We supply industrial fire brigades at refineries and tank farms. We need a radio-controlled tracked firefighting robot with a foam monitor, a water monitor and a dozer blade, for places where heat keeps crews away.

1. Volume is 30 a year. This is a middle-priced machine: cost matters, but repair in an ordinary steel workshop matters as much.
2. In travel order it must stay within 3.7 m long, 2.0 m wide and 3.0 m high, and under 3,000 kg, to suit our trailers.
3. It must use a 15 degree loading ramp with only its tracks touching, drive at 1.2 m/s on the level, and pull 10 kN to drag charged hoses.
4. The foam monitor must deliver low and medium expansion foam, 60 l/s of solution in all at 8 bar, and throw it 35 m. The water monitor must deliver 22 l/s, reach 50 m, and change from jet to spray.
5. Both monitors must rise at least 1 m without changing their aim, and run together at any height.
6. Foam must aim 120 degrees to either side, water 80 degrees, and both up to 75 degrees above level.
7. Supply comes through our Storz 65 hoses; the waterway must be rated for 16 bar. Monitor feet must fit DN100 PN16 (180 mm bolt circle, eight M16) and DN65 PN16 (145 mm, four M16), so brigades can fit their own.
8. The blade must clear the full width of the tracks and stand 17 kN against its edge.
9. It must work three hours at full power without refuelling, in air of 40 °C, under spray and radiant heat. Electrics are 24 V and IP65.
10. The operator needs control and video from 500 m. A lost signal or a stop button must halt it, hold the lift, and shut the water without hammer.
11. Daily checks must need no tools.

# The design

**What the jets do to the machine**

I start with the water, because its reaction sizes nearly everything. At 8 bar it leaves a nozzle at about 40 m/s. I plan 70 l/s of foam solution, so the reaction is at most 70 × 40 = 2.8 kN; with the jets leaning into each other I take 2.7 kN. The water monitor at 26 l/s gives 1 kN. A relief valve on the header opens at 9 bar and holds the jets to 10 bar, so the structure sees 3.4 and 1.25 kN.

These forces act high up. With the lift down, the foam monitor's tilt axis is 2.03 m above the floor and the water monitor's 1.57 m, so the moment is 3.4 × 2.03 + 1.25 × 1.57 = 8.9 kN m, and those foam jets that sit above the tilt axis add 0.3. Against it stand 2,300 kg at about 0.69 m ahead of the rear idlers: 2,300 × 9.81 × 0.69 = 15.6 kN m. Raised by 1.24 m, the jets make 15.0 kN m, while the carrier has also moved back by 0.49 m. Both jets at full height would therefore tip the robot. To keep half as much again in hand would take some 1,300 kg of ballast amidships, which breaks the mass limit. I start with a load limit in the controller instead: the jets' moment stays under two thirds of what tips the machine.

**Power and lift**

Batteries are the first alternative to a diesel. Three hours at 27 kW are 81 kWh, or about 540 kg of cells, with a charger needed at the fire ground. A 27 kW diesel burns about 8 l/h, and two tanks of 22 l hold five hours' fuel. It drives a tandem piston pump for the tracks and a gear pump for lift and blade.

For the lift I consider a single-stage telescopic column on the deck, with the foam monitor on top. The foam monitor stands 1.27 m above its foot, the deck is at 0.69 m, and a column for 1 m of lift is at least 1 m tall. That makes 2.96 m, with 40 mm left for overlap and mounting. A single boom is lower, but turns the monitors with it. I choose two pairs of parallel links, 1,335 mm between pins, which keep the carrier level with no control at all. Over 60 degrees they raise it 1,241 mm.

Carrier, monitors, water and half the links are about 450 kg, or 5.9 kN m at the pivots. Both jets firing straight up add 4.65 × 1.335 = 6.2 kN m. Two cylinders of 63 mm bore act on a lever of 302 mm at both ends of travel; the rated 22 kN m takes 117 bar of the available 200. Counterbalance valves hold the load. The lower links are 100 × 200 × 5 box section, because jets panned sideways bend them as well: 6.7 kN m at the towers, shared by two, is about 33 MPa.

**Tracks and blade**

Each travel drive gives 1,000 N m at a pitch radius of 145 mm, so both pull 13.8 kN. At 590 degrees a second that is 1.5 m/s. The drives sit high, clear of rubble. In reverse, the peak 1,900 N m loads the front idler with 2 × 13.1 = 26 kN, so I preload the recoil spring to the same 26 kN; with less, the idler would give way and the track go slack. At full recoil it carries 685 MPa, close enough to the limit of 780 that I want it preset. Whether it keeps its length is to be tested.

The blade is 1,690 mm wide over tracks of 1,680. With 17 kN on the lowered edge, a cylinder of 55 mm bore would see 215 bar on the rod side, and 269 with the edge dug in by its full 40 mm, above the 250 it can hold. I take 63 mm on the same 25 mm rod, which sees 154 and 193 bar. Its tube of 75 mm sets the lugs 84 mm apart. At the port reliefs' 250 bar it pushes with 78 kN: about 400 MPa of bending in the 30 mm pins, whose core yields at some 590, and 110 MPa under them in the lugs. Check valves on the cylinder itself hold the load, as the valve bank's spool leaks.

**Aiming under pressure**

At 16 bar the water pushes the foam monitor's pan swivel apart with 15 kN and each tilt swivel with 13 kN. Thin radial bearings would not take that, so I use four-point contact bearings, rated 65 and 48 kN axially.

- Foam pan: an 80 N m gearmotor through 18 and 64 teeth gives about 270 N m. On a 15 degree slope some 70 kg overhung by 0.5 m asks for 90 N m. The motor's brake holds it. At 122 degrees a tongue on the gear guard meets one of two blocks on the base flange, even if the controller fails; the drive's peak of 400 N m presses them together with 3.7 kN.
- Foam tilt: the 6.8 kN screw actuator has a 153 mm lever at 10 degrees up but only 73 mm upright, hence 496 N m there. The barrel's jets at 10 bar need about 290 N m, and its weight behind the axis another 85.
- Water pan and tilt: 2.6 N m through a 48:1 worm, at some 45% efficiency, gives 55 N m. The head needs about 30. The 4.8 degree lead angle locks both axes at rest, so they have no brake; whether they creep under vibration is to be tested, and if so the motors need one. Two long nuts under the pan's gear case meet a lug on the column at about 98 degrees, where the jet's axis still passes 50 mm ahead of the lamps' hoods.

In the foam tube four 22 mm jets meet, burst and draw in air. The barrel above wets a wire mesh for medium expansion. A sleeve on the water nozzle slides 20 mm to change jet to spray.

**Plate, pipe and one casting**

At 30 a year, tooling hardly pays. Hull, towers, carrier and blade are mostly laser-cut S355 plate, folded where that saves a seam, and welded; any steel workshop can mend them. Up to the water monitor, the waterway is 304 pipe with bought elbows and tees. Swivels are turned, and where they are welded their seats are ground afterwards, since the heat pulls them. The water monitor's body is aluminium, and only its neck is cast, because its curved waterway cannot be bored. The covers over the inlets are vacuum-formed ASA.

I buy engine, pumps, travel drives, cylinders, cooler, valves, motors, bearings and electronics. The cooler must shed 25 kW from the coolant and 8 kW from the oil; the one I specify is rated 35 kW in air of 45 °C.

**Hoses, leads and access**

Three Storz 65 couplings a side feed a manifold, and a braided hose loops from each riser to the carrier. Two lugs on the tail plate, close to the hull's sides, are the hitch for the supply hoses. The rated 13.8 kN puts 25 MPa on one in a straight pull, and 330 at its root when square to the side, barely under the 355 of its steel. The drives' peak can pull up to 26 kN where the tracks grip, and past 14.8 the root yields: the lugs need gussets before hoses are dragged. The arm harness runs along the lower right link with slack at both pivots. Slack loops serve the moving monitors. Each upper link carries a thermal cooling spray.

Hull, towers and track frames are welded and painted first, and the carrier separately with its pipework. Then come the undercarriage, tanks, engine, pumps and cooler, the covers, links and carrier, blade, hoses, and last the monitors. A hatch on thumb screws opens the daily points. The ball valves come out sideways without cutting pipe.

**Check against the brief**

- Size: met without the legs, which must fold within the limits. 3.29 m long with the foam tube ahead, 1.80 m wide over the inlet covers, 2.67 m high.
- Mass: estimated at 2,300 kg, though the pieces may add up to about 10% more. Either is under 3,000, with at least 470 kg left for the legs; to be weighed.
- Ramp: met, but narrowly at the front: 16 degrees are free under the fully raised blade, on firm ground, and 33 under the battery box. The lugs at the tail stand higher than that. The folded legs must clear the ramp too.
- Speed: met, 1.5 m/s. Pull: 13.8 kN at the sprockets; grip to be tested. One snagged hose could throw the whole pull on one inlet coupling, so slings, which come with the machine, lead it to the lugs at the tail. Each is 1.7 m long and grips its hose 2.5 m behind the coupling. The lug is at most 0.69 m from the coupling, and 1.7 + 0.69 = 2.39 m, so the hose between stays slack whichever way it is pulled. The battery box ends 132 mm behind the lugs' holes and 61 mm inside them, so a sling pulled more than about 25 degrees inward bears on its corner. The box's 3 mm sheet is not made for that: a guard bar must stand round each corner before hoses are dragged. Whether a sling holds a charged hose without pinching it is to be tested, and so are the couplings; until then the machine is not released to drag hoses.
- Flow: 70 and 26 l/s by calculation; flow, throw and foam quality to be tested. Each hose carries 48 l/s through a 70 mm bore at 12 m/s, so the supply needs more than 8 bar at the couplings. The 60 and 22 l/s asked for take only 5.9 bar at the monitors (8 × (60/70)²), which leaves 2.1 for losses from 8 bar at the couplings; whether that is enough must be worked out, or the hoses widened.
- Rise: met, 1.24 m, level.
- Both jets at any height: missed. With the lift down on level ground both run at 10 bar. Right up, only the foam monitor runs, at 8 bar and on level ground. At 2,300 kg the two-thirds limit is used up there already, so no slope is allowed without the legs; a tipping test must confirm the limit. The load limit alone is not enough: hydraulic legs, set down behind and beside the tracks, must put the tipping line at least 1.0 m from the raised machine's centre of gravity (1.5 × 15.0 kN m / 22.6 kN); their reach on slopes is to be worked out.
- Aim: each axis meets its figure alone: foam 120 degrees either side, water 95, both to 90 up. Not every combination is allowed; the controller keeps the monitors off each other and off the hoses. A controller can fail, so both pan axes have hard stops behind that limit: the foam pan's at 122 degrees, where the tube still clears the hoses, and the water pan's at about 98.
- Waterway and flanges: pattern met, eight M16 on 180 mm and four on 145. The rating is not shown throughout: at 16 bar the header's 4 mm wall sees 28 MPa, but its openings, the cast neck and the bought parts' ratings must be checked first; pressure test to follow.
- Blade: width met. The cylinder holds 17 kN by calculation, at 154 bar with the edge on the ground and at 193 with it dug in by its full 40 mm. Arms, beam and pivots, with the load on one corner, must be calculated before release.
- Endurance: met, about five hours. Cooling at 40 °C, radiant heat and IP65: to be tested. 24 V: to be confirmed for each bought part.
- Radio: the link is rated 1,000 m; to be tested on site, with the picture from the camera in the water monitor's detector box.
- Stop: the pumps centre, the track brakes set, the cylinder valves hold, and the ball valves shut themselves in 6 s. Hammer to be tested.
- Daily checks without tools: met for fuel, oil and coolant; greasing the pins takes a grease gun, so the need is met only if that isn't due daily; the interval is still to be set.
- Price: not costed.

The model that follows does not yet have the legs, nor the guard bars at the battery box, nor the tail lugs' gussets. The legs hold up its release, as people could be hurt without them; the bars and gussets hold up only the dragging of hoses.

design.py (build123d, millimetres) builds the pieces and their assembly, and ends with product, the parts list, where each made piece names the folder of its shop programs. Part 1 of 7:

FILE: design.py
"""Tracked firefighting robot: diesel-hydraulic chassis, dozer blade, parallelogram lift, foam monitor and water monitor.

x is forward, y to the robot's left, z up."""
from math import acos, asin, atan2, cos, degrees, dist, hypot, pi, radians, sin, sqrt, tan

from build123d import *


SIDES = (-1, 1)  # right, left
TAP_CLEAR = {3: 3.4, 4: 4.5, 5: 5.5, 6: 6.6, 8: 9, 10: 11, 12: 13.5, 16: 17.5}  # clearance hole for each thread
BEARING_GRIP, WORM_BEARING_GRIP = 0.03, 0.012  # on the diameter, where an outer ring is pressed in (N7, M6)
SEAT_GRIP, WORM_SEAT_GRIP = 0.02, 0.01  # and where an inner ring is pressed on (k5)
RING_PLAY = 0.03  # where a ring slides in or on (G7, g6), so that no bearing is pressed through its balls
WELD_GAP = 0.4  # on the diameter, where a tube or boss is set into a hole
EDGE_BREAK, OPEN_RIM = 0.4, 100  # the chamfer on cut edges that a hand meets, and the shortest rim of an opening that takes it; small pieces are tumbled instead

# Undercarriage; "out" is measured outboard from a track's centre plane
TRACK_Y, TRACK_W, TRACK_LINKS = 715, 250, 84
CARCASS, TRACK_T, PITCH_LINE, GUIDE_H = 28, 50, 8, 20
TREAD_LUG = [(-24, 60), (-10, 12), (50, 12), (50, 48), (28, 64), (24, 124), (-32, 124)]
SPROCKET_AT, SPROCKET_ROOT, SPROCKET_TIP, SPROCKET_TEETH, SPROCKET_T = (-505, 525), 137, 157, 19, 25
DRUM_D, DRUM_OUT, DRUM_BOLT_R, DRUM_BOLTS = 170, 95, 98, 12
MOTOR_D, MOTOR_BOLT_R, MOTOR_BOLTS = 150, 92, 8
IDLER_R, IDLER_T, IDLER_HUB_D = 155, 20, 60
IDLER_Z = TRACK_T + IDLER_R
FRONT_IDLER, REAR_IDLER, REAR_DISC_OUT = (685, IDLER_Z), (-725, IDLER_Z), 50
RECOIL, RUN_BACK = 25, 40  # the front idler gives way to a stone, and runs back without grease so that the track goes on
ROLLER_R, ROLLER_CORE, ROLLER_WAIST, ROLLER_XS = 55, 29, 38, [-415 + 200 * k for k in range(5)]
ROLLER_Z = TRACK_T + ROLLER_R
PIN_D, BUSH_D, BUSH_L, BUSH_FLANGE, BUSH_LIP = 30, 38, 35, 48, 3  # rollers, idlers, blade and cylinders
BUSH_HEAD, LIP_SEAL, SEAL_SET_BACK = (60, 12), (52, 7), 1  # the head of a roller's or idler's bush holds a shaft seal, DIN 3760
THRUST_D, THRUST_GROOVE, END_PLAY, RIM_GAP = 40, (33.2, 2.7), 0.3, 3  # a collar takes the side thrust in the oil, and keeps bush and seal off the frame
SEAL_FLOOR = BUSH_HEAD[1] - SEAL_SET_BACK - LIP_SEAL[1]
THRUST_L = BUSH_HEAD[1] + RIM_GAP - SEAL_FLOOR - END_PLAY
PIN_PLAY, BUSH_PLAY, SHAFT_THREAD = 0.04, 0.1, 30  # pressing closes a bush by half of its play
SHAFT_SPIGOT, AXLE_WASHER = 22, (35, 5, 13)  # the shafts' stepped ends lie in the frame's plates and take the shear
GREASE_WAY, OIL_PLUG_AT = (72, 58), 20
CENTRE_HOLE = (2.3, 4)  # radius and depth of the 60 degree cone in a ground pin
FRAME_IN, FRAME_T, FRAME_WALL_T, FRAME_TOP, FRAME_FOOT = 88, 8, 12, 328, 85
FRAME_NOSE = [(679, FRAME_FOOT, 10), (765, 154, 10), (765, 298, 10), (505, 306, 15)]
FRAME_TAIL = [(-778, 265, 40), (-778, 150, 40), (-640, FRAME_FOOT, 60)]
DRIVE_MOUNT = [(485, FRAME_TOP + FRAME_T), (-260, FRAME_TOP + FRAME_T), (-260, 575, 20), (-480, 648, 100), (-612, 648, 120), (-668, FRAME_TOP)]
DRIVE_GUSSET_X, DRIVE_GUSSET = -276, [(0, 0), (116, 0), (116, 6), (58, 22, 45), (62, 110, 150), (94, 190, 20), (94, 220, 10), (0, 220)]  # out from the wall, up from the lid
DRIVE_STAY, DRIVE_STAY_Z = (70, 10), 637  # ties the top of the drive's ear to the hull
FRAME_LID_X, TRACK_COVER_T, TRACK_COVER_LIP = (-625, 485), 3, 60
OVAL_AT, OVAL, OVAL_SCREW_X, WINDOW = (-26, 242), (185, 95), 76, (110, 60)
TENSION_Z, BULKHEAD_X, YOKE_X, YOKE_PLATE_T, YOKE_T, YOKE_H, YOKE_NOSE = 225, 50, 440, 20, 15, 110, 38
YOKE_Y, YOKE_RAIL, YOKE_RAIL_XS, RAIL_PLAY = FRAME_IN - 1, (25, 15), (430, 750), 0.5
ROLLER_L, FRONT_HUB_L = 2 * (FRAME_IN - BUSH_HEAD[1] - RIM_GAP), 2 * (YOKE_Y - YOKE_T - BUSH_HEAD[1] - RIM_GAP)
GREASE_RAM_D, TIE_ROD_D, TIE_NUT_H, TENSIONER_SCREW_Y = 40, 27, 27, 62
# The grease ram pushes a caged spring of 510 N/mm. Its 26 kN of preload equal what the drive's peak torque puts on the idler in reverse.
# It is preset and statically loaded: 685 MPa at full recoil, of the 780 that EN 13906-1 allows.
RECOIL_SPRING = {"wire": 24, "outer": 120, "active_coils": 7.5, "free_length": 351, "fitted_length": 300}
KEEPER_T, KEEPER_ARM, KEEPER_SPIGOT = 8, 42, 22

# Hull
HULL_Y, HULL_T, FLOOR_Z, DECK_Z, HOOD_Z, TAIL_X = 505, 8, 215, 685, 1370, -1050
HULL_IN, FLOOR_TOP = HULL_Y - HULL_T, FLOOR_Z + HULL_T
NOSE_X, NOSE_R = 932, 16
NOSE = [(800, FLOOR_Z), (870, FLOOR_Z), (NOSE_X, 277), (NOSE_X, 560), (804, DECK_Z), (715, DECK_Z)]
GRILLE_FOOT, GRILLE_HEAD = (45, DECK_Z), (-65, 980)
GRILLE_L, GRILLE_T, GRILLE_SLOTS, GRILLE_PITCH, GRILLE_ROWS = dist(GRILLE_FOOT, GRILLE_HEAD), 2, 27, 32, (105, 215)
HOOD, HOOD_T = [GRILLE_HEAD, (-65, 1265), (-262, HOOD_Z), (TAIL_X, HOOD_Z)], 2
BAR_W, BAR_T, BAR_HOLES = 50, 8, (-465, -230, 0, 230, 465)  # cross bars under the covers
DECK_T, DECK_Y, DECK_SCREW_Y, RAIL_SCREW_XS = 3, 492, 468, (85, 370)
DECK_FRONT_SCREWS = [(745, y) for y in (-DECK_SCREW_Y, 0, DECK_SCREW_Y)]
CROSS, CROSS_XS, CROSS_Z = (120, 100, 6), (-200, 300), 283  # box tube through the hull
SIDE_SLOT, SIDE_SLOT_AT, NOSE_HOSE_AT = (135, 36), (-325, 855), (-118, 395)
HULL_HOSE_AT, HARNESS_AT, HULL_HOLE = (-690, 730), (-640, 1320), 56
DOOR_Z, DOOR_T, DOOR_BAR_ZS, STOP_AT = 620, 2, (645, 1330), (-360, 1270)
HOOD_BAR_XS, HOOD_BAR_Z = (-295, -1015), 1015
HOOD_VENT = {"z": 1131, "slot": (85, 16), "angle": 90, "pitch": (22, 91), "count": (43, 2)}  # with the grille, it lets the cooling air in
DOOR_VENT = {"z": 963, "slot": (120, 11), "angle": 0, "pitch": (132, 18), "count": (6, 30)}  # lets it out behind the cooler
HATCH_X, HATCH, HATCH_OPENING, FILLER_AT = sum(HOOD_BAR_XS) / 2, (760, 900), (660, 850), (-70, 760)
HATCH_SCREWS = [(x - HATCH_X, y) for x in HOOD_BAR_XS for y in BAR_HOLES[1::2]]
REAR_BOX, REAR_BOX_Z, REAR_BOX_T, REAR_RIM, REAR_GASKET_T = (230, 860, 290), 320, 3, 22, 2  # holds the batteries, clear of a ramp of 33 degrees
REAR_BOX_BOLTS = [(y, z) for y in (-385, 0, 385) for z in (370, 570)]
REAR_BOX_CABLE, ISOLATOR_AT, BREATHER_D, BREATHER_Y, BREATHER_Z = (168, 570), (-350, 130), 12, 370, 260
REAR_LID_SCREWS = [(s * (REAR_BOX[0] / 2 - REAR_BOX_T - REAR_RIM / 2), y) for s in SIDES for y in range(-400, 401, 200)]
TOW_LUG_Y = -250

# Towers and lift
TOWER_OUT, TOWER_IN, TOWER_T = 750, 600, 12
LINK_Y, FORK_GAP = (TOWER_OUT + TOWER_IN) / 2, TOWER_OUT - TOWER_IN - 2 * TOWER_T
TOWER_BACK_X, BEACON_X, BEACON_SCREW_X = -885, -780, 25
TOWER_TOP = [(TOWER_BACK_X, 1725, 50), (-662, 1725, 60), (-430, 1310, 200), (-430, 815, 50), (-600, 760, 100)]
TOWER_STAYS = [(-800, 860), (-800, 1150), (-510, 1190)]
PIVOT_X, PIVOT_ZS = -735, (1275, 1640)
LINK_L, LINK_DROOP, LIFT = 1335, 8.4, 60
LINK_W, LINK_WALL, LINK_TAIL, LINK_SEAM, LINK_PLATE_T, STUB_W = 100, 5, 60, 995, 6, 80
LOWER_H, LOWER_STUB_H, UPPER_H, UPPER_STUB_H = 200, 180, 130, 120
LINK_PIN_D, LINK_BUSH_D, LINK_BOSS_D, LINK_BOSS_L = 50, 60, 80, FORK_GAP - 2 * BUSH_LIP - 1
CAP_D, CAP_T, CAP_RING_T, CAP_SCREW_R, CAP_SCREWS, PIN_SCREW_ANGLE = 110, 8, 10, 42, 6, 30
PIN_HEAD_R, PIN_FLAT, LINK_BUSH_L = 30, 26.5, 40
RAM_FOOT, RAM_LUG, LINK_TUBE_AT, LINK_TUBE_D = (-546, 982), (810, -147), (850, -35), 101.6
LINK_LUG, LUG_T = [(660, 25, 35), (930, 25, 45), (965, -40, 40), (810, -215, 48), (660, -75, 40)], 10
RAM_VALVE_X, RAM_VALVE_Y, UNION_L, LIFT_PORT, SENSOR_PLUG = (150, 200), 52, 26, (34, -50), (44, -50)  # a cylinder's holding valve and its hose unions
LIFT_RAM = {"bore": 63, "tube": 75, "rod": 35, "stroke": 360, "closed": 585, "foot": FORK_GAP - 2, "eye": LINK_W - 2, "sensor": True,
            "ports": [((RAM_VALVE_X[0], s * LIFT_PORT[0], LIFT_PORT[1]), (-1, 0, 0)) for s in SIDES]}  # they face the foot pin
CLIP_XS, STUB_CLIP_X, SPRAY_X, SPRAY_SCREW_X = (440, 700, 930), 1040, 620, 42

# Blade
BLADE_Y, BLADE_T, BLADE_END_T = 845, 6, 12
BLADE_FACE, BLADE_CURVE = [(1432, 168), (1376, 296), (1384, 444), (1312, 434)], 260
BLADE_END = [(1452, 152, 3), (1398, 276, 200), (1394, 450, 25), (1250, 428, 40), (1213, 365, 35), (1312, 318, 60), (1349, 128, 25), (1400, 128, 20)]
BLADE_EYE = (1258, 387)
EDGE_W, EDGE_T, EDGE_LAND, EDGE_BEVEL = 75, 12, 5, 11
BEAM_AT, BEAM, BEAM_WRAP, BLADE_RIB_YS = (1347.9, 320), (50, 100, 5), 25, (-600, -190, 190, 600)
BLADE_PIVOT, ARM_Y, ARM_T, ARM_BOSS_L, NOSE_LUG_T = (980, 290), 350, 20, 72, 12
BLADE_RAM_TOP, BLADE_RAM_FOOT = (979, 630), (1156, 271)
BLADE_RAM = {"bore": 63, "tube": 75, "rod": 25, "stroke": 90, "closed": 370, "foot": 82, "eye": 82, "sensor": False,  # 17 kN on the lowered edge are 154 bar on the rod side, and 193 with the edge dug in
             "ports": [((x, -RAM_VALVE_Y, -45), (0, -1, 0)) for x in (188, 162)]}
BLADE_RANGE = [-26, 11]
RAM_LUG_Y, ARM_PIN_L = BLADE_RAM["foot"] / 2 + 1 + NOSE_LUG_T / 2, ARM_BOSS_L + 2 * (BUSH_LIP + 1 + NOSE_LUG_T)

# Carrier and its pipework
CARRIER_X = PIVOT_X + LINK_L * cos(radians(LINK_DROOP))
CARRIER_ZS = [z - LINK_L * sin(radians(LINK_DROOP)) for z in PIVOT_ZS]
FACE_X, FACE_T, CARRIER_BACK, CARRIER_FOOT, CARRIER_TOP, NOTCH_Y = 738, 8, 476, 940, 1745, 385
SHELF_TOP, SHELF_FOOT, SHELF_T, SHELF_X, SHELF_ROOT_Y, SHELF_TIP_Y = 1243, 1022, 8, 1161, 372, 186
SHELF_MID, WEB_Y, WEB_T = (SHELF_TOP + SHELF_FOOT) / 2, 138, 6
CARRIER_BEAM_Z, CARRIER_BEAM_L = 1085, TOWER_IN - WEB_Y - WEB_T / 2
FRONT_SCREWS = [(y, z) for y in (-155, 155) for z in (-76, 0, 76)]
EYE_SCREWS, EYE_D = [(y, z) for y in (-30, 30) for z in (-52, 52)], 80
BELLY_SCREWS = [(x, s * 158) for x in (815, 965, 1115) for s in SIDES]
VALVE_COVER_X, VALVE_COVER, VALVE_OPENING, VALVE_COVER_SCREWS = 822, (146, 372, 3), (132, 260), [(x, s * 168) for x in (10, 58) for s in SIDES]
ADAPTER_T, ADAPTER_BOLTS = 15, [(x, s * 168) for x in (-90, -60, -30, 20, 80) for s in SIDES]
DN50, DN65, DN80, DN100, DN125, PIPE_WALL = 60.3, 76.1, 88.9, 114.3, 139.7, 3  # pipe sizes, EN ISO 1127
ELBOW_R, TEE_C = {DN50: 76, DN65: 95, DN80: 114}, {DN50: 64, DN80: 86, DN100: 105}  # ASME B16.9
MAIN_X, SMALL_X, FEED_Z, HEADER_Y, HEADER_WALL, VALVE_L = 592, 1008, 1676, 545, 4, 120
SEAL_GAP = 2.4  # room for an O-ring of 3 mm cord
VALVE_FLANGE, VALVE_EAR_T, VALVE_SCREWS = (140, 12), 10, [(x, y) for x in (-55, 55) for y in (-55, 55)]
WATER_VALVE_X = SMALL_X - ELBOW_R[DN80] - VALVE_FLANGE[1] - VALVE_L
VALVE_BORE, VALVE_GROOVE = 76, (88, 2.8, 4.6)  # dovetail grooves keep a valve's O-rings: mean diameter, mouth, floor
SLIP_FLANGE_D, SLIP_HUB, SLIP_LIP, SLIP_DROP = 180, (102, 36), 6, 6  # the foam valve's lower flange slides on its branch
SLIP_SPIGOT, SLIP_SEAL_AT, SLIP_PLAY, FOAM_BRANCH_WALL = (88, 34), 12, 0.2, 6.3
DRAIN_THREAD, DRAIN_SOCKET, DRAIN_Y = (20.96, 1.814), (27, 6, 14), 230  # G 1/2, ISO 228; a socket's diameter, depth and height
RELIEF_THREAD, RELIEF_SOCKET, RELIEF_Y, RELIEF_PORT = (59.61, 2.309), (68, 14, 22), 305, (50, 20)  # G 2
HEADER_Z = SHELF_TOP - ELBOW_R[DN80]
RELIEF_RISE, RELIEF_OUTLET, RELIEF_ENGAGED = 54, (70, 64), 22  # the valve leans forward; its outlet's face and height, and the pipe's thread in it
DISCHARGE_Y, DISCHARGE_HOLE, DISCHARGE_ARM = 765, 82, DN125 / 2 + RELIEF_SOCKET[2] + RELIEF_OUTLET[1]  # it is piped overboard, to fall at the left track's outer edge
DISCHARGE_AT = (MAIN_X + DISCHARGE_ARM * cos(radians(RELIEF_RISE)), HEADER_Z + DISCHARGE_ARM * sin(radians(RELIEF_RISE)))
SET_IN = 53  # from the header's axis to the end of a branch
FEED_Y = TOWER_OUT - 2 - TEE_C[DN80]
DOWN_Y = FEED_Y - TEE_C[DN80] - ELBOW_R[DN80]
FEED_COVER_D, FEED_COVER_SCREW_R, COLLAR_SCREWS = 170, 66, [(-31, 112), (31, 112)]
HOSE_FLANGE_D, HOSE_FLANGE_T, HOSE_BOLT_R, HOSE_TAIL_L, HOSE_D = 125, 12, 53, 160, 92
MOUNT_Z, MOUNT_T, MOUNT_Y, MOUNT_LIP_X, EDGE_BAR = 1400, 15, 150, 50, (35, 20, 820)
FOAM_VALVE_Z = MOUNT_Z - MOUNT_T - VALVE_L
FOAM_BRANCH_L = FOAM_VALVE_Z - SLIP_LIP - SLIP_DROP - HEADER_Z - SET_IN
LAMP_AT, LAMP_D, HOOD_W, HOOD_H, HOOD_LEG = (800, LINK_Y, 1668), 112, 144, 136, 28
LAMP_HOOD_SCREWS = [(s * y, z) for y, z in ((40, -30), (55, -120)) for s in SIDES]
JUNCTION_AT, RIB_CABLE_AT, FACE_CABLE_AT, LAMP_CABLE_AT = (590, 1290), (700, 1207), (-95, 1195), (652, 1680)
LAMP_CABLE_HOLE = 16
JUNCTION_BOX, JUNCTION_GLAND_L, WIRING_ROOM = (70, 55, 62), 14, 15  # half its length and height, and its depth
JUNCTION_GLANDS = {  # the wall's outward direction, the place along it and the cable's diameter
    "harness": (180, 26, 26), "foam valve": (180, -30, 8), "water valve": (90, 45, 8), "detector": (90, 20, 8), "foam monitor": (90, -15, 20),
    "water monitor": (0, 26, 14), "right lamp": (0, -17, 7), "left lamp": (0, -38, 7), "transmitter": (270, 45, 5)}

# Inlets behind the white covers
MANIFOLD_GAP, MANIFOLD_END_T, COOLING_TAP = 20, 8, (43, 12)
INLET_STAY_X, INLET_STAY_T, INLET_STAY_RIM = -950, 10, 15
MANIFOLD_X, MANIFOLD_Y, MANIFOLD_ZS, INLET_ZS, RISER_TOP = -770, TOWER_OUT + MANIFOLD_GAP + DN100 / 2, (655, 1035), [700 + 145 * k for k in range(3)], 1104
INLET_X, NIPPLE_BORE, INLET_THREAD, INLET_PITCH, INLET_THREAD_L = -1000, 64, 75.18, 2.309, 26  # G 2 1/2, ISO 228
SHROUD = [(-1030, 1068, 36), (-600, 1068, 36), (-600, 755, 70), (-730, 610, 120), (-1030, 610, 110)]
SHROUD_DEPTH, SHROUD_T, SHROUD_DRAFT, SHROUD_EDGE, SHROUD_GAP = 148, 3, 3, 24, 0.3
TAB_Y, WASHER_T, SHROUD_NOTCH, SHROUD_PORT, SHROUD_HOLE, SHROUD_DRIP = 15.2, 1.6, 82, 90, 7, (-800, 20)
SHROUD_TABS = [(-600, 850, 1), (-600, 980, 1), (-1030, 772, -1), (-1030, 918, -1)]
GUIDE_AT, GUIDE_R, GUIDE_ROD, GUIDE_TAIL, GUIDE_WRAP = (-872, 1590), 70, 8, 90, 300  # the hose's flange passes through the loop

# Foam monitor; heights from the mount, s along the tube from the tilt axis, h across it
BASE_FLANGE, BASE_BOLT_R = (220, 20), 90  # DN100 PN16, EN 1092-1
SPIGOT_D, GEAR_Z, PAN_BEARING, PAN_BEARING_ZS, RACE_SCREW_ZS = 110, 72, (110, 140, 16), (135, 234, 250), (193, 221)
RACE_ANGLES = [s * a for s in SIDES for a in range(30, 136, 15)]
RACE_FLOOR, DOG_POINT, PAN_CLIP_Z = 67.2, (7, 2.75), PAN_BEARING_ZS[-1] + PAN_BEARING[2]
PAN_MODULE, PAN_TEETH, PINION_TEETH, GEAR_W = 3, 64, 18, 25
PAN_BACKLASH, WORM_BACKLASH, PINION_HUB_D, PINION_BORE, PINION_SCREW_AT = 0.2, 0.12, 44, 24.02, 9
PAN_MOTOR_D, PAN_PILOT_D, PAN_MOTOR_SCREWS, PAN_SHAFT_D = 81, 50, [(x, y) for x in (-23, 23) for y in (-23, 23)], 24
KEYSEAT, KEYWAY, KEY_AT, HUB_PLAY = (20.04, 8.02, 4), (8.08, 3.3), 26, 0.12  # DIN 6885
PAN_KEY, PAN_HUB, WHEEL_KEY = (45, 12, 8), (130, 50), (20, 8, 7)  # a key's length, width and height
PAN_KEYSEAT, PAN_KEYWAY = (PAN_KEY[0] + 0.04, PAN_KEY[1] + 0.02, 5), (PAN_KEY[1] + 0.08, 3.3)
PINION_X = PAN_MODULE * (PAN_TEETH + PINION_TEETH) / 2
PEDESTAL_D, GUARD_Z, GUARD_T, GUARD_X, GUARD_Y, GUARD_H = 156, 133, 5, (-112, 137), 112, 73
GUARD_BEND, GUARD_FRONT_T, GUARD_TIP, COVER_FOOT_Y = 8, 3, (170, 46), 68
GUARD_NOSE = [(GUARD_X[1], GUARD_Y - GUARD_FRONT_T), GUARD_TIP, (GUARD_TIP[0], -GUARD_TIP[1]), (GUARD_X[1], GUARD_FRONT_T - GUARD_Y)]  # it turns inside R180, clear of the water monitor's gear case
PAN_STOP, PAN_STOP_ANGLES, GUARD_TONGUE = ((72, 122), 16, 34), (225, 315), (33, 30)  # the guard's tongue meets the stops at 122 degrees of pan
GUARD_PILOT, JOURNAL_PILOT, WELD_STOCK = 150, (108, 6), 0.4  # pilots locate guard and journals for welding; their seats keep stock until then
TEE_Z = 422
SEAL_LAND_ZS, TILT_SEAL_Y, FACING_STOCK, RELIEF_W, RELIEF_DEPTH = (274, 302), 202, 2, 2.5, 0.8  # a relief groove ends each ground seat
BEND_R, BEND_LEAN, BEND_Y, BEND_WALL = 140, 40.5, 265, 4
SOCKET = 8  # from a flange's face to the end of its pipe
FLANGE_BORE, FLANGE_RECESS, FLANGE_HUB = 81, 92, (104, 8)
TILT_AT = (MAIN_X - 2 * BEND_R * sin(radians(BEND_LEAN)), MOUNT_Z + TEE_Z + 2 * BEND_R * cos(radians(BEND_LEAN)))
TILT, TILT_RANGE = 9.5, (-5, 90)
FLANGE_D, FLANGE_T, FLANGE_BOLT_R, LOWER_FLANGE_Y, UPPER_FLANGE_Y = 186, 20, 75, 150, 225
SWIVEL_Y, SWIVEL_WAIST_D, SWIVEL_BEARING, RETAINER_D, RETAINER_R, RETAINER_LIP = 140, 132, (100, 125, 13), 196, 86, 16
TILT_CLIP_Y = SWIVEL_Y + 2 * SWIVEL_BEARING[2]  # two ball rows and a circlip take the water's thrust
JACK_FOOT, JACK_LUG, JACK_CLOSED, JACK_STROKE, JACK_FORK = (-192, 117), (123, -94), 415, 250, 90
JACK_EYE_W, JACK_SLEEVE_D = 24, 16
BRANCH_S, BRANCH_H, BRANCH_FLANGE_S, BRANCH_FOOT = 157, 205, 310, 35
FOAM_ROOT, FOAM_CONE, FOAM_BODY, FOAM_MOUTH, FOAM_SPOUT, FOAM_TIP, FOAM_SCREW_S = 236, 330, 385, 1357, 1490, 1578, 255
FOAM_VANE_S, FOAM_VANE_L, FOAM_VANE_T, FOAM_VANE_SLOT = 1200, 200, 2, 2.6  # each vane's slot takes the other vane
OUTLET_COLLAR, OUTLET_END, LANCE_COLLAR, LANCE_END, COLLAR_ARM, COLLAR_ROOT_R = (242, 268), 280, (15, 30), 60, 16, 9  # air is drawn in between a collar's four arms
# Four jets meet in each foam tube and burst into a spray that fills it. A plate's diameter and thickness, the bore behind it, its holes, their countersinks and their radius at the exit
MAIN_JETS = {"d": 76, "t": 20, "bore": 68, "hole": 22, "sink": 25, "ring": 17}
LANCE_JETS, JET_LEAN = {"d": 40, "t": 10, "bore": 32, "hole": 9, "sink": 11, "ring": 7.5}, 10
SWIRL_JET_D, SWIRL_VANE, SWIRL_LEAN, SWIRL_AT = 19, (30.5, 26.8), 30, 24  # two crossed vanes make a full cone of 50 degrees, which wets the whole mesh
JET_L, JET_NOTCH = 116, (12, 7)
COLLAR_W, COLLAR_EAR, COLLAR_SCREW_X, BARREL_FLANGE_T = 20, 10, 46, 15
GAUGE_S, GAUGE_THREAD, GAUGE_PITCH, GAUGE_CORE = 165, 13.16, 1.337, 11.8  # G 1/4, ISO 228
FOAM_ROOT_D, FOAM_D, FOAM_TIP_D, FOAM_T = 126, 180, 152, 2
OUTLET_COLLAR_R = FOAM_ROOT_D / 2 - FOAM_T - 0.1
BARREL_S, BARREL_H, BARREL_R, BARREL_HALF, BARREL_T, BARREL_BEADS = (708, 1165), 292, 153, 80, 1.5, (760, 1080, 1115)
BEAD_D, SEAM = 6, 0.2
FORK_S, LANCE_S, LANCE_D, LANCE_T, LANCE_JET_S = 420, (555, 1115), 100, 2, 545
STAY_S, STAY_END, STAY_D, STAY_R, STAY_FOOT, STAY_SCREW_SS = 545, 1030, 14, 28, 40, (735, 870, 1010)
JET_Y = TEE_C[DN50] + ELBOW_R[DN50]
STAY_H = sqrt((BARREL_R - BARREL_T - STAY_D / 2) ** 2 - (JET_Y - BARREL_HALF) ** 2)
SCREEN_S, SCREEN_RIM, MESH_T = 1050, 14, 0.8

# Water monitor; w along a swivel's axis from the joint face of its gear case
SMALL_FLANGE, SMALL_BOLT_R = (185, 18), 72.5  # DN65 PN16, EN 1092-1
SMALL_Z, NECK_Z, EYE_Z, EYE_Y, EYE_L, EYE_R = SHELF_TOP + ADAPTER_T, 1380, 185, 158, 96, 62
SMALL_TILT, SMALL_TILT_RANGE, PATTERN = 8, (-40, 90), 20
SMALL_STOP, STOP_NUT = (22, (45, 70), -67), (13, 24)  # two long nuts under the gear case meet the column's lug at about 98 degrees of pan
SMALL_PAN_RANGE = [-95, 95]  # further round the jet would strike the lamps and the carrier
JOURNAL_D, WATERWAY_D, HEAD_BORE, SMALL_BEARING, EYE_LAND, EYE_CHAMBER, LEAD_IN = 70, 56, 60, (70, 90, 10), 24, 108, 2
WORM_MODULE, WORM_D, WHEEL_TEETH, WHEEL_W, WHEEL_D, WORM_W, CASE_NIPPLE_X = 2, 24, 48, 14, 102, -25, 18
WORM_TIP_D, WORM_ROOT_D, WORM_L, WORM_SOCKET = WORM_D + 2 * WORM_MODULE, WORM_D - 2.4 * WORM_MODULE, 36, (8, 11)
WHEEL_KEY_W, JOURNAL_SEAT, JOURNAL_FLOOR, JOURNAL_PORT, HEAD_FLOOR = WORM_W + 2, 38, 24, (46, 32), -29
JOURNAL_SEAL_WS = (17, EYE_L - 17)
WORM_Y = -(WORM_D + WORM_MODULE * WHEEL_TEETH) / 2
CASE_D, CASE_H, CASE_X, CASE_WALL, WORM_BEARING = 140, 52, 66, 26, (15, 32, 9)
CASE_BORES = [(104, 37), (SMALL_BEARING[1] - BEARING_GRIP, 47), (84, CASE_H)]  # diameter, depth
CASE_STUDS = [(61 * cos(radians(a)), 61 * sin(radians(a))) for a in (50, 130, 205, 335)]
CASE_END_SCREWS = [(y, z) for y in (-19, 19) for z in (-19, 19)]
NECK_ROWS = [(28, -52, 52, 52), (52, -48, 78, 58), (76, -3, 120, 60), (99, 35, 141, 61), (124, 66, 142, 59), (170, 74, 136, 48)]  # z, y from, y to, half of x
NECK_ROOM = [(36, -35, 35, 35), (54, -32, 66, 48), (76, 14, 107, 51), (99, 52, 131, 52), (124, 81, 133, 50), (165, 88, 132, 40)]
HEAD_D, HEAD_BACK, HEAD_S, HEAD_THREAD_S, NOZZLE_THREAD, NOZZLE_PITCH = 110, -62, 178, 200, 76, 2
NOZZLE_D, NOZZLE_NUT_D, NOZZLE_TIP, SLEEVE_S, BAND_D, TRANSMITTER_S = 92, 102, 425, (345, 455), 136, 135
SPIDER, SPIDER_HUB, SPIDER_SPOKES, SPIDER_CORNER = (72, 15, 10.2), 20, (3, 5), 5.5  # outside, thickness, bore; the spokes' count and width
STEM_D, STEM_S, STEM_THREADS, NOZZLE_THREAD_S = 18, (HEAD_THREAD_S + SPIDER[1], NOZZLE_TIP - 22), (30, 18), HEAD_THREAD_S - 5  # the spider's wet bore ends short of the actuator's screw holes
PATTERN_SCREW_SS, PATTERN_ROD_S, PATTERN_H = (220, 232), 361, 88
DETECTOR_SCREW_SS, SLEEVE_R, SLEEVE_HOLE = (-34, -14), 65, (428, 8, 8)  # the hole's place, size and depth
SOCKET_BOX, SOCKET_BOX_AT, SOCKET_BOX_SCREWS = (50, 44, 32), (-27, -45), [(-15, 0), (15, 0)]

# Power pack and controls
ENGINE_X, CRANK_Z, ENGINE_FEET, MOUNT_H = -330, 510, [(x, s * 250) for x in (-800, -460) for s in SIDES], 50
PUMP_BOLT_Y = 73  # SAE B two-bolt face, pilot 101.6
COOLER_AT, COOLER_EAR = (-1000, 680), (40, 550)
CORE_W, CORE_BACK, CORE_ZS, COLLAR_GAP = 800, -30, (6, 560), 3  # a collar leads the hot air from the core to the rear door
FAN_SHROUD, FAN_SHROUD_T, FAN_BOX = (30, 470), 2, (36, 90, 60)  # the shroud's depth and height; the box holds the fans' fuses and relays
FAN_D, FAN_TIP_GAP, FAN_RING_L, FAN_MOTOR, FAN_BLADES, FAN_BLADE = 385, 2.5, 40, (130, 60), 7, (65, 3, 25)  # a blade's chord, thickness and angle
FAN_GUARD_T, FAN_GUARD_BAR, FAN_GUARD_PITCH, FAN_STRUTS = 5, 2, 12, (4, 10)  # the struts' count and width
FAN_X, FAN_Y, FAN_Z = COOLER_EAR[0] + FAN_SHROUD[0], CORE_W / 4, sum(CORE_ZS) / 2
HOSE_NECK_L, HOSE_NECKS = 30, {"coolant in": (-330, 495, 28), "coolant out": (-330, 71, 28), "oil in": (350, 71, 16), "oil out": (370, 495, 16)}  # y, z, diameter
SHELF_AT, SHELF_W, BRACKET_T = (-400, 660), 200, 4
TANK, TANK_T, TANK_HOLES, TANK_FEET = (400, 190, 330), 3, (-60, 60), [(x, y) for x in (-226, 226) for y in (-60, 60)]
TANK_Y = HULL_IN - SHELF_W / 2 - 2
TANK_PORT, TANK_OUTLET, TANK_OUTLET_Z, TANK_FLOOR, TANK_ROOF = 48, 24, 36, 12, TANK[2] - 5
HAND_HOLE, HAND_HOLE_RIM, TANK_FRAME_T, TANK_LID_T, TANK_GASKET = (220, 100), 24, 8, 4, (2, 1.6)  # the gasket free and squeezed
TANK_LID_SCREWS = [*[(x, s * 62) for x in (-102, -34, 34, 102) for s in SIDES], *[(s * 122, y) for s in SIDES for y in (-32, 32)]]
TANK_SOCKET, TANK_DRAIN_HOLE = (27, TANK_T, 11), 50  # the socket lies flush with the tank's floor, over a hole in the hull's floor or the shelf
FUEL_AT, VALVE_BANK_AT, VALVE_BANK_FEET = (618, 330), (85, 330), [(x, y) for x in (-115, 115) for y in (-45, 45)]
BATTERY, BATTERY_Y, STRAP_Y, TRAY_T = (175, 260, 225), 130, 295, 8
BOARD, BOARD_AT, BOARD_HOLES = (170, 170), (-105, 0), [*[(x, y) for x in (-79, 79) for y in (-79, 79)], (8, -59)]
TERMINAL_Y, TERMINAL_XS = -75, {"supply": -61, "ground": -42, "return": -25, "control": 9, "stop": 25, "drives": 56}
SWITCHED_Y, SWITCHED_XS, RELAY_PLUG_AT = -52, {"beacon": -44, "lamps": -27.5, "fan": -11}, (-40, 6)  # a relay and a keyed plug for each of these loads
FUSE_PEGS, PEG_D = [(15, 34.6), (-9, 34.6), (32.4, 61)], 2.4
CONTROLLER_AT, RADIO_AT, MODULE_SCREW_X = (95, -32), (95, 58), 82
CONTROL_H, GLAND_Z, HARNESS_SOCKET_Y, PLUG_PITCH = 150, 110, -20, 44
GLANDS = {name: (-170 + 33 * k, d) for k, (name, d) in enumerate((  # one for each cable: its place, and the cable's diameter
    ("supply", 8), ("ground", 8), ("fan", 10), ("beacon", 6), ("stop", 8), ("aerial", 5), ("pumps", 12), ("valves", 12), ("engine", 10), ("sensor", 6)))}

FASTENERS = {  # standard, thread, length; screws without a lock nut are set with threadlocker
    "Roller bolt": ("ISO4017", 12, 30), "Drive bolt": ("ISO4017", 12, 30), "Sprocket screw": ("ISO4762", 10, 40),
    "Oval plate screw": ("ISO4017", 6, 12), "Tensioner screw": ("ISO4017", 10, 20), "Axle set screw": ("ISO4026", 10, 25),
    "Keeper screw": ("ISO4017", 10, 20), "Deck screw": ("ISO4762", 8, 12), "Grille screw": ("ISO4762", 8, 12), "Hood screw": ("ISO7380", 8, 12),
    "Door screw": ("ISO7380", 8, 12), "Rear box bolt": ("ISO4017", 8, 12), "Rear lid screw": ("ISO7380", 6, 12), "Strap screw": ("ISO4017", 6, 10),
    "Mount nut": ("ISO7040", 10, 0), "Engine bolt": ("ISO4017", 10, 25), "Pump bolt": ("ISO4017", 12, 40), "Cooler screw": ("ISO4017", 8, 16),
    "Tank screw": ("ISO4017", 8, 16), "Valve bank screw": ("ISO4762", 8, 20), "Control box screw": ("ISO4017", 8, 16), "Module screw": ("ISO4762", 5, 12),
    "Board screw": ("ISO4762", 4, 8), "Beacon screw": ("ISO4762", 6, 12), "Cap screw": ("ISO4762", 8, 16), "Clip screw": ("ISO4762", 5, 10),
    "Spray head screw": ("ISO4762", 5, 12), "Shroud screw": ("ISO7380", 6, 12), "Hose bolt": ("ISO4017", 8, 25), "Feed cover screw": ("ISO4762", 8, 16),
    "Collar screw": ("ISO4762", 8, 20), "Front plate screw": ("ISO4762", 8, 12), "Detector screw": ("ISO4762", 6, 20), "Belly screw": ("ISO4017", 8, 25),
    "Belly nut": ("ISO7040", 8, 0), "Valve screw": ("ISO4017", 10, 20), "Valve cover screw": ("ISO4762", 6, 10),
    "Adapter bolt": ("ISO4762", 12, 40), "Adapter nut": ("ISO7040", 12, 0), "Lamp hood screw": ("ISO4762", 6, 12),
    "Lamp bolt": ("ISO4017", 8, 16), "Junction screw": ("ISO4762", 6, 12), "Base bolt": ("ISO4017", 16, 35), "Fuel tank screw": ("ISO4017", 8, 20), "Tank nut": ("ISO4032", 8, 0),
    "Shelf nut": ("ISO4032", 8, 0), "Pan motor screw": ("ISO4762", 6, 16), "Pinion set screw": ("ISO4026", 6, 8), "Motor cover screw": ("ISO4762", 5, 10),
    "Flange screw": ("ISO4762", 12, 40), "Retainer screw": ("ISO4762", 8, 25), "Jack foot bolt": ("ISO4017", 12, 120), "Jack eye bolt": ("ISO4017", 12, 60),
    "Jack nut": ("ISO7040", 12, 0), "Foam tube screw": ("ISO7380", 6, 10), "Stay screw": ("ISO7380", 6, 10), "Small base bolt": ("ISO4017", 16, 35),
    "Case stud": ("ROD", 8, 75), "Case nut": ("ISO7040", 8, 0), "Case end screw": ("ISO4762", 5, 16), "Stem nut": ("ISO7040", 10, 0),
    "Pattern screw": ("ISO4762", 6, 20), "Sensor box screw": ("ISO4762", 6, 16), "Socket box screw": ("ISO4762", 4, 40),
    "Barrel bolt": ("ISO4762", 12, 50), "Barrel nut": ("ISO4032", 12, 0), "Stay collar screw": ("ISO4762", 6, 25), "Tank lid screw": ("ISO7380", 6, 12),
    "Pin set screw": ("ISO4026", 5, 30),
}
HEXAGONS = {6: (10, 4, 5.2), 8: (13, 5.3, 6.8), 10: (16, 6.4, 8.4), 12: (18, 7.5, 10.8), 16: (24, 10, 14.8)}  # across flats, head, nut
SOCKETS = {4: (7, 3), 5: (8.5, 4), 6: (10, 5), 8: (13, 6), 10: (16, 8), 12: (18, 10)}  # head, key
BUTTONS = {6: (10.5, 3.3, 4), 8: (14, 4.4, 5)}  # head, height, key
UP = (Align.CENTER, Align.CENTER, Align.MIN)


# ---------------------------------------------------------------- sketching aids

def contour(points, mode=Mode.ADD):
    """Adds a closed outline through (x, y) or (x, y, corner); a corner is a radius, or a chamfer if negative."""
    corners = []
    for before, here, after in zip([points[-1], *points], points, [*points[1:], points[0]]):
        spot, size = Vector(*here[:2]), here[2] if len(here) > 2 else 0
        a, b = (Vector(*before[:2]) - spot).normalized(), (Vector(*after[:2]) - spot).normalized()
        half = acos(max(-1, min(1, a.dot(b)))) / 2
        back = size / tan(half) if size > 0 else -size
        crown = [spot + (a + b).normalized() * size * (1 / sin(half) - 1)] if size > 0 else []
        corners.append([spot + a * back, *crown, spot + b * back] if size else [spot])
    edges = []
    for corner, following in zip(corners, [*corners[1:], corners[0]]):
        if len(corner) > 1:
            edges.append(Edge.make_three_point_arc(*corner) if len(corner) == 3 else Edge.make_line(*corner))
        if (following[0] - corner[-1]).length > 1e-6:
            edges.append(Edge.make_line(corner[-1], following[0]))
    add(Face(Wire(edges)), mode=mode)


def bent(points, t, radius):
    """Adds the section of a bent sheet, which lies to the left of the points; radius: the inner one, or one for each bend."""
    spots = [Vector(*p) for p in points]
    ways = [(b - a).normalized() for a, b in zip(spots, spots[1:])]
    lefts = [Vector(-w.Y, w.X) for w in ways]
    radii = radius if isinstance(radius, tuple) else [radius] * len(ways)
    near, far = [tuple(spots[0])[:2]], [tuple(spots[0] + lefts[0] * t)[:2]]
    for k, r in zip(range(1, len(ways)), radii):
        turns_left = ways[k - 1].cross(ways[k]).Z > 0
        across = spots[k] + (lefts[k - 1] + lefts[k]) * (t / (1 + lefts[k - 1].dot(lefts[k])))
        near.append((spots[k].X, spots[k].Y, r + t * turns_left))
        far.append((across.X, across.Y, r + t * (not turns_left)))
    contour([*near, tuple(spots[-1])[:2], tuple(spots[-1] + lefts[-1] * t)[:2], *far[::-1]])


def holes(points, d, mode=Mode.SUBTRACT):
    with Locations(*[tuple(p) for p in points]):
        Circle(d / 2, mode=mode)


def around(r, count, start=0, centre=(0, 0)):
    return [(centre[0] + r * cos(radians(start + 360 * k / count)), centre[1] + r * sin(radians(start + 360 * k / count))) for k in range(count)]


def symmetric(half):
    """A whole outline from its half at x > 0."""
    return [*half, *[(-p[0], *p[1:]) for p in half[::-1]]]


def profile(points):
    """The half section (radius, z) of a turned piece."""
    with BuildSketch(Plane.XZ) as section:
        contour(points)
    return section.sketch


def relief(r, z, side):
    """The points of a grinding relief, from a shoulder to the seat below it in a bore (side 1), or above it on a shaft (-1)."""
    return [(r + side * RELIEF_DEPTH, z), (r + side * RELIEF_DEPTH, z - side * RELIEF_W), (r, z - side * RELIEF_W)]


def rod(start, way, d, length, mode=Mode.ADD):
    """Adds a round boss, or cuts a hole, from a point along a direction."""
    with Locations(Plane(start, z_dir=way).location):
        Cylinder(d / 2, length, align=UP, mode=mode)


def drill(start, way, d, depth):
    rod(start, way, d, depth, Mode.SUBTRACT)

def lead_in(start, way, d):
    """Cuts the cone of 30 degrees that leads an O-ring into a bore."""
    with Locations(Plane(start, z_dir=way).location):
        Cone(d / 2 + LEAD_IN * tan(radians(30)), d / 2, LEAD_IN, align=UP, mode=Mode.SUBTRACT)


def tapped(start, way, d, depth):
    """A blind tapped hole: the thread, and the tap drill's hole beyond it."""
    pitch = {4: 0.7, 5: 0.8, 6: 1, 8: 1.25, 10: 1.5, 12: 1.75}[d]
    drill(start, way, d, depth)
    drill(start, way, round(d - pitch + 0.01, 1), depth + 3 * pitch)


def block(xs, ys, zs, r=0, mode=Mode.ADD):
    """Adds a block between limits, with its upright edges rounded."""
    with BuildSketch(Plane.XY.offset(zs[0])) as plan:
        contour([(xs[0], ys[0], r), (xs[1], ys[0], r), (xs[1], ys[1], r), (xs[0], ys[1], r)])
    extrude(plan.sketch, amount=zs[1] - zs[0], mode=mode)


def break_edges(axis, ends=(0, -1)):
    """Chamfers the rims of the first (0) and the last (-1) face along an axis."""
    chamfer([edge for end in ends for edge in faces().sort_by(axis)[end].outer_wire().edges()], EDGE_BREAK)


def break_openings(axis, end):
    """Chamfers those openings of such a face that a finger gets into."""
    chamfer([edge for wire in faces().sort_by(axis)[end].inner_wires() if wire.length > OPEN_RIM for edge in wire.edges()], EDGE_BREAK)


def box_section(w, h, wall):
    RectangleRounded(w, h, 2 * wall)
    RectangleRounded(w - 2 * wall, h - 2 * wall, wall, mode=Mode.SUBTRACT)


def gear_face(module, teeth, backlash):
    """Involute teeth of 20 degrees, the first on +x."""
    pitch, flank = module * teeth / 2, radians(20)
    base, tip, root = pitch * cos(flank), pitch + module, pitch - 1.25 * module
    involute = lambda r: tan(acos(min(1, base / r))) - acos(min(1, base / r))
    half = lambda r: (pi * module / 2 - backlash) / (2 * pitch) + involute(pitch) - involute(r)
    spot = lambda r, a: (r * cos(a), r * sin(a))
    radii, edges = (max(base, root), pitch, tip), []
    for k in range(teeth):
        mid, step = 2 * pi * k / teeth, 2 * pi / teeth
        for s in SIDES:
            edges.append(Edge.make_three_point_arc(*[spot(r, mid + s * half(r)) for r in radii]))
            if base > root:
                edges.append(Edge.make_line(spot(root, mid + s * half(base)), spot(base, mid + s * half(base))))
        edges.append(Edge.make_line(spot(tip, mid - half(tip)), spot(tip, mid + half(tip))))
        edges.append(Edge.make_line(spot(root, mid + half(radii[0])), spot(root, mid + step - half(radii[0]))))
    return Face(Wire.combine(edges)[0])


def pipe(d, length, wall=PIPE_WALL):
    with BuildPart() as tube:
        Cylinder(d / 2, length, align=UP)
        Cylinder(d / 2 - wall, length, align=UP, mode=Mode.SUBTRACT)
    return tube.part


def disc(d, t, bore=0, pattern=(), hole=0):
    with BuildPart() as plate:
        with BuildSketch():
            Circle(d / 2)
            if bore:
                Circle(bore / 2, mode=Mode.SUBTRACT)
            if pattern:
                holes(pattern, hole)
        extrude(amount=t)
    return plate.part


def keeper_hole(pin, angle):
    """Cuts a pin's hole, and the tapped hole for its keeper."""
    holes([pin], PIN_D + 0.3)
    holes(around(KEEPER_ARM, 1, angle, pin), 10)


# ---------------------------------------------------------------- standard parts

def make_fastener(name):
    kind, d, length = FASTENERS[name]
    with BuildPart() as part:
        if length:
            revolve(profile([(0, 0), (d / 2, 0), (d / 2, -length, -0.6), (0, -length)]))
        if kind in ("ISO4017", "ISO4032", "ISO7040"):
            flats, head, nut = HEXAGONS[d]
            with BuildSketch():
                RegularPolygon(flats / 2, 6, major_radius=False)
                if not length:
                    Circle(d / 2, mode=Mode.SUBTRACT)
            extrude(amount=head if length else nut)
            if kind == "ISO7040":
                revolve(profile([(d / 2, nut), (0.7 * d, nut), (0.6 * d, 1.2 * d), (d / 2, 1.2 * d)]))
        elif kind != "ROD":
            if kind == "ISO4762":
                (head, key), top = SOCKETS[d], d
                revolve(profile([(0, 0), (head / 2, 0), (head / 2, top, -d / 10), (0, top)]))
            elif kind == "ISO7380":
                head, top, key = BUTTONS[d]
                revolve(profile([(0, 0), (head / 2, 0), (head / 2, top * 0.3), (head * 0.38, top * 0.75), (head / 4, top), (0, top)]))
            else:
                top, key = 0, d / 2
            with BuildSketch(Plane.XY.offset(top)):
                RegularPolygon(key / 2, 6, major_radius=False)
            extrude(amount=-0.35 * d, mode=Mode.SUBTRACT)
    return part.part


def make_o_ring(bore, cord):
    with BuildPart() as ring:
        Torus((bore + cord) / 2, cord / 2)
    return ring.part


def make_bearing_ring(size, outer):
    """The inner or outer ring of a sealed ball bearing; the outer one carries balls and seals."""
    bore, outside, width = size
    step = (outside - bore) / 2
    with BuildPart() as ring:
        if outer:
            a, b = bore / 2 + 0.3 * step + 0.1, outside / 2 - 0.3 * step
            revolve(profile([(a, 0.6), (b, 0.6), (b, 0), (outside / 2, 0, -0.5), (outside / 2, width, -0.5), (b, width), (b, width - 0.6), (a, width - 0.6)]))
        else:
            revolve(profile([(bore / 2, 0, -0.5), (bore / 2 + 0.3 * step, 0), (bore / 2 + 0.3 * step, width), (bore / 2, width, -0.5)]))
    return ring.part


def make_race_screw():
    (dog, point), length = DOG_POINT, 12
    with BuildPart() as screw:  # ISO 4028 M10 x 12
        revolve(profile([(0, 0), (5, 0, -0.6), (5, point - length), (dog / 2, point - length), (dog / 2, -length), (0, -length)]))
        with BuildSketch():
            RegularPolygon(2.5, 6, major_radius=False)
        extrude(amount=-4, mode=Mode.SUBTRACT)
    return screw.part


def make_circlip(groove, t, width):
    with BuildPart() as clip:
        with BuildSketch():
            Circle(groove / 2 + width)
            Circle(groove / 2, mode=Mode.SUBTRACT)
            with Locations((groove / 2, 0)):
                Rectangle(3 * width, 6, mode=Mode.SUBTRACT)
        extrude(amount=t)
    return clip.part


def make_key(size):
    length, width, height = size
    with BuildPart() as key:  # DIN 6885 A, standing along z
        with BuildSketch(Plane.YZ):
            SlotOverall(length, width, rotation=90)
        extrude(amount=height)
    return key.part


def keyseat(radius, z, size=KEYSEAT):
    """Cuts a key's seat into a shaft, on +x."""
    with BuildSketch(Plane.YZ.offset(radius - size[2])) as seat:
        with Locations((0, z)):
            SlotOverall(*size[:2], rotation=90)
    extrude(seat.sketch, amount=6, mode=Mode.SUBTRACT)


def make_grease_nipple():
    with BuildPart() as nipple:  # DIN 71412 A, M8
        revolve(profile([(1, -6), (4, -6), (4, 0), (5.5, 0), (5.5, 5), (2.5, 6), (2.5, 10), (3.25, 12), (2, 15), (1, 15)]))
    return nipple.part


def make_washer():
    return disc(12, WASHER_T, 6.4)


def make_grommet(hole, t):
    with BuildPart() as grommet:
        r = hole / 2
        revolve(profile([(r - 3, -3, 1.5), (r + 5, -3, 2), (r + 5, 0), (r, 0), (r, t), (r + 5, t), (r + 5, t + 3, 2), (r - 3, t + 3, 1.5)]))
    return grommet.part


def make_push_grommet(hole, t):
    with BuildPart() as grommet:  # its tapered nose is pushed through and springs out behind the plate
        r = hole / 2
        revolve(profile([(r - 3, -3), (r + 4, -3, 2), (r + 4, 0), (r, 0), (r, t), (r + 0.8, t), (r - 1, t + 3), (r - 3, t + 3)]))
    return grommet.part


def make_elbow(d):
    with BuildPart() as elbow:  # from the origin along +z, turning to +x
        with BuildSketch():
            Circle(d / 2)
            Circle(d / 2 - PIPE_WALL, mode=Mode.SUBTRACT)
        revolve(axis=Axis((ELBOW_R[d], 0, 0), (0, 1, 0)), revolution_arc=90)
    return elbow.part


def make_tee(d):
    with BuildPart() as tee:  # run along y, branch along +x
        for size, mode in ((d, Mode.ADD), (d - 2 * PIPE_WALL, Mode.SUBTRACT)):
            rod((0, -TEE_C[d], 0), (0, 1, 0), size, 2 * TEE_C[d], mode)
            rod((0, 0, 0), (1, 0, 0), size - 0.4, TEE_C[d], mode)
    return tee.part


def make_ram_barrel(ram):
    """A welded double-acting cylinder: foot pin at the origin, rod along +x, ports and holding valve below."""
    front, r = ram["closed"] - 46, ram["tube"] / 2
    with BuildPart() as barrel:
        rod((34, 0, 0), (1, 0, 0), ram["tube"], front - 34)
        chamfer(barrel.edges().filter_by(GeomType.CIRCLE), 3)
        rod((front - 60, 0, 0), (1, 0, 0), ram["tube"] + 3, 50)
        rod((0, -ram["foot"] / 2, 0), (0, 1, 0), 56, ram["foot"])
        block((0, 40), (-20, 20), (-22, 22))
        block(RAM_VALVE_X, (-RAM_VALVE_Y, RAM_VALVE_Y), (-r - 26, -r + 6), 6)
        rod((52, 0, 0), (1, 0, 0), ram["tube"] + 2, 6)  # the end cap's weld
        rod((175, -59, -r - 10), (0, 1, 0), 20, 118)  # the valve's cartridges
        for x in (75, front - 85):
            rod((x, 0, 0), (0, 0, -1), 22, r + 24)
        rod((75, 0, -r - 15), (1, 0, 0), 14, front - 160)
        for port, way in ram["ports"]:
            rod(port, way, 14, UNION_L)
            with BuildSketch(Plane(port, z_dir=way).offset(UNION_L)):
                RegularPolygon(9.5, 6, major_radius=False)
            extrude(amount=-16)
        if ram["sensor"]:  # its angled plug
            rod((SENSOR_PLUG[0], 0, 0), (0, 0, -1), 14, 7 - SENSOR_PLUG[1])
            rod((SENSOR_PLUG[0], 0, SENSOR_PLUG[1]), (-1, 0, 0), 11, UNION_L)
        drill((62, 0, 0), (1, 0, 0), ram["bore"], ram["stroke"] + 52)
        drill((62, 0, 0), (1, 0, 0), ram["rod"] + 0.1, front)
        drill((0, -80, 0), (0, 1, 0), PIN_D + 0.1, 160)
    return barrel.part


def make_ram_rod(ram):
    with BuildPart() as piston_rod:  # its eye at the origin
        rod((63 - ram["closed"], 0, 0), (1, 0, 0), ram["bore"] - 0.1, 50)
        rod((63 - ram["closed"], 0, 0), (1, 0, 0), ram["rod"], ram["closed"] - 70)
        rod((0, -ram["eye"] / 2, 0), (0, 1, 0), 56, ram["eye"])
        drill((0, -80, 0), (0, 1, 0), PIN_D + 0.1, 160)
    return piston_rod.part


# ---------------------------------------------------------------- undercarriage

def track_wraps():
    """Centre, radius, and the angles at which the track runs on and off, for the sprocket, the front and the rear idler."""
    wheels = [(SPROCKET_AT, SPROCKET_ROOT), (FRONT_IDLER, IDLER_R), (REAR_IDLER, IDLER_R)]
    offs = [atan2(b[1] - a[1], b[0] - a[0]) + acos((ra - rb) / dist(a, b)) for (a, ra), (b, rb) in zip(wheels, [*wheels[1:], wheels[0]])]
    return [(centre, r, off + (offs[k - 1] - off) % (2 * pi), off) for k, ((centre, r), off) in enumerate(zip(wheels, offs))]


def track_loop(offset):
    wraps, edges = track_wraps(), []
    spot = lambda centre, r, a: (centre[0] + (r + offset) * cos(a), 0, centre[1] + (r + offset) * sin(a))
    for (centre, r, on, off), following in zip(wraps, [*wraps[1:], wraps[0]]):
        edges.append(Edge.make_three_point_arc(*[spot(centre, r, a) for a in (on, (on + off) / 2, off)]))
        edges.append(Edge.make_line(spot(centre, r, off), spot(*following[:3])))
    return Face(Wire(edges))


def track_stations(count, phase):
    """Evenly spaced places on the track's inner face, z outward, counted from the top of the sprocket."""
    wraps, runs = track_wraps(), []
    for (centre, r, on, off), (next_centre, next_r, _, _) in zip(wraps, [*wraps[1:], wraps[0]]):
        runs.append(((on - off) * (r + PITCH_LINE), centre, r, on, True))
        runs.append((sqrt(dist(centre, next_centre) ** 2 - (r - next_r) ** 2), centre, r, off, False))
    total, top = sum(run[0] for run in runs), (wraps[0][2] - pi / 2) * (SPROCKET_ROOT + PITCH_LINE)
    for k in range(count):
        s = (top + (k + phase) * total / count) % total
        for length, centre, r, a, curved in runs:
            if s <= length:
                a, s = (a - s / (r + PITCH_LINE), 0) if curved else (a, s)
                out, ahead = Vector(cos(a), 0, sin(a)), Vector(sin(a), 0, -cos(a))
                yield Plane(Vector(centre[0], 0, centre[1]) + out * r + ahead * s, ahead, out).location
                break
            s -= length


def make_track():
    with BuildPart() as lug:
        with BuildSketch(Plane.XY.offset(CARCASS - 9)):
            contour(TREAD_LUG)
        extrude(amount=TRACK_T - CARCASS + 10, taper=11)
    with BuildPart() as guides:
        with BuildSketch(Plane.XY.offset(2)):
            with Locations((0, -25), (0, 25)):
                Rectangle(24, 19)
        extrude(amount=-GUIDE_H - 1, taper=12)
    with BuildPart() as track:
        extrude(track_loop(CARCASS), amount=TRACK_W / 2, both=True)
        for phase, shape in ((0.25, lug.part), (0.75, lug.part.mirror(Plane.XZ))):
            with Locations(*track_stations(TRACK_LINKS // 2, phase)):
                add(shape)
        extrude(track_loop(TRACK_T), amount=TRACK_W, both=True, mode=Mode.INTERSECT)
        extrude(track_loop(0), amount=TRACK_W, both=True, mode=Mode.SUBTRACT)
        with Locations(*track_stations(TRACK_LINKS, 0.5)):
            add(guides.part)
        with Locations(*track_stations(TRACK_LINKS, 0)):  # pockets between the steel cores take the sprocket's teeth
            Box(25, SPROCKET_T + 3, 44, mode=Mode.SUBTRACT)
    return track.part


def frame_plate(top):
    contour([*FRAME_TAIL, *FRAME_NOSE, *top])
    with Locations(*[(x, FRAME_FOOT) for x in ROLLER_XS]):  # the rollers' shafts go into these notches from below
        SlotCenterToCenter(2 * (ROLLER_Z - FRAME_FOOT), SHAFT_SPIGOT + 0.3, rotation=90, mode=Mode.SUBTRACT)
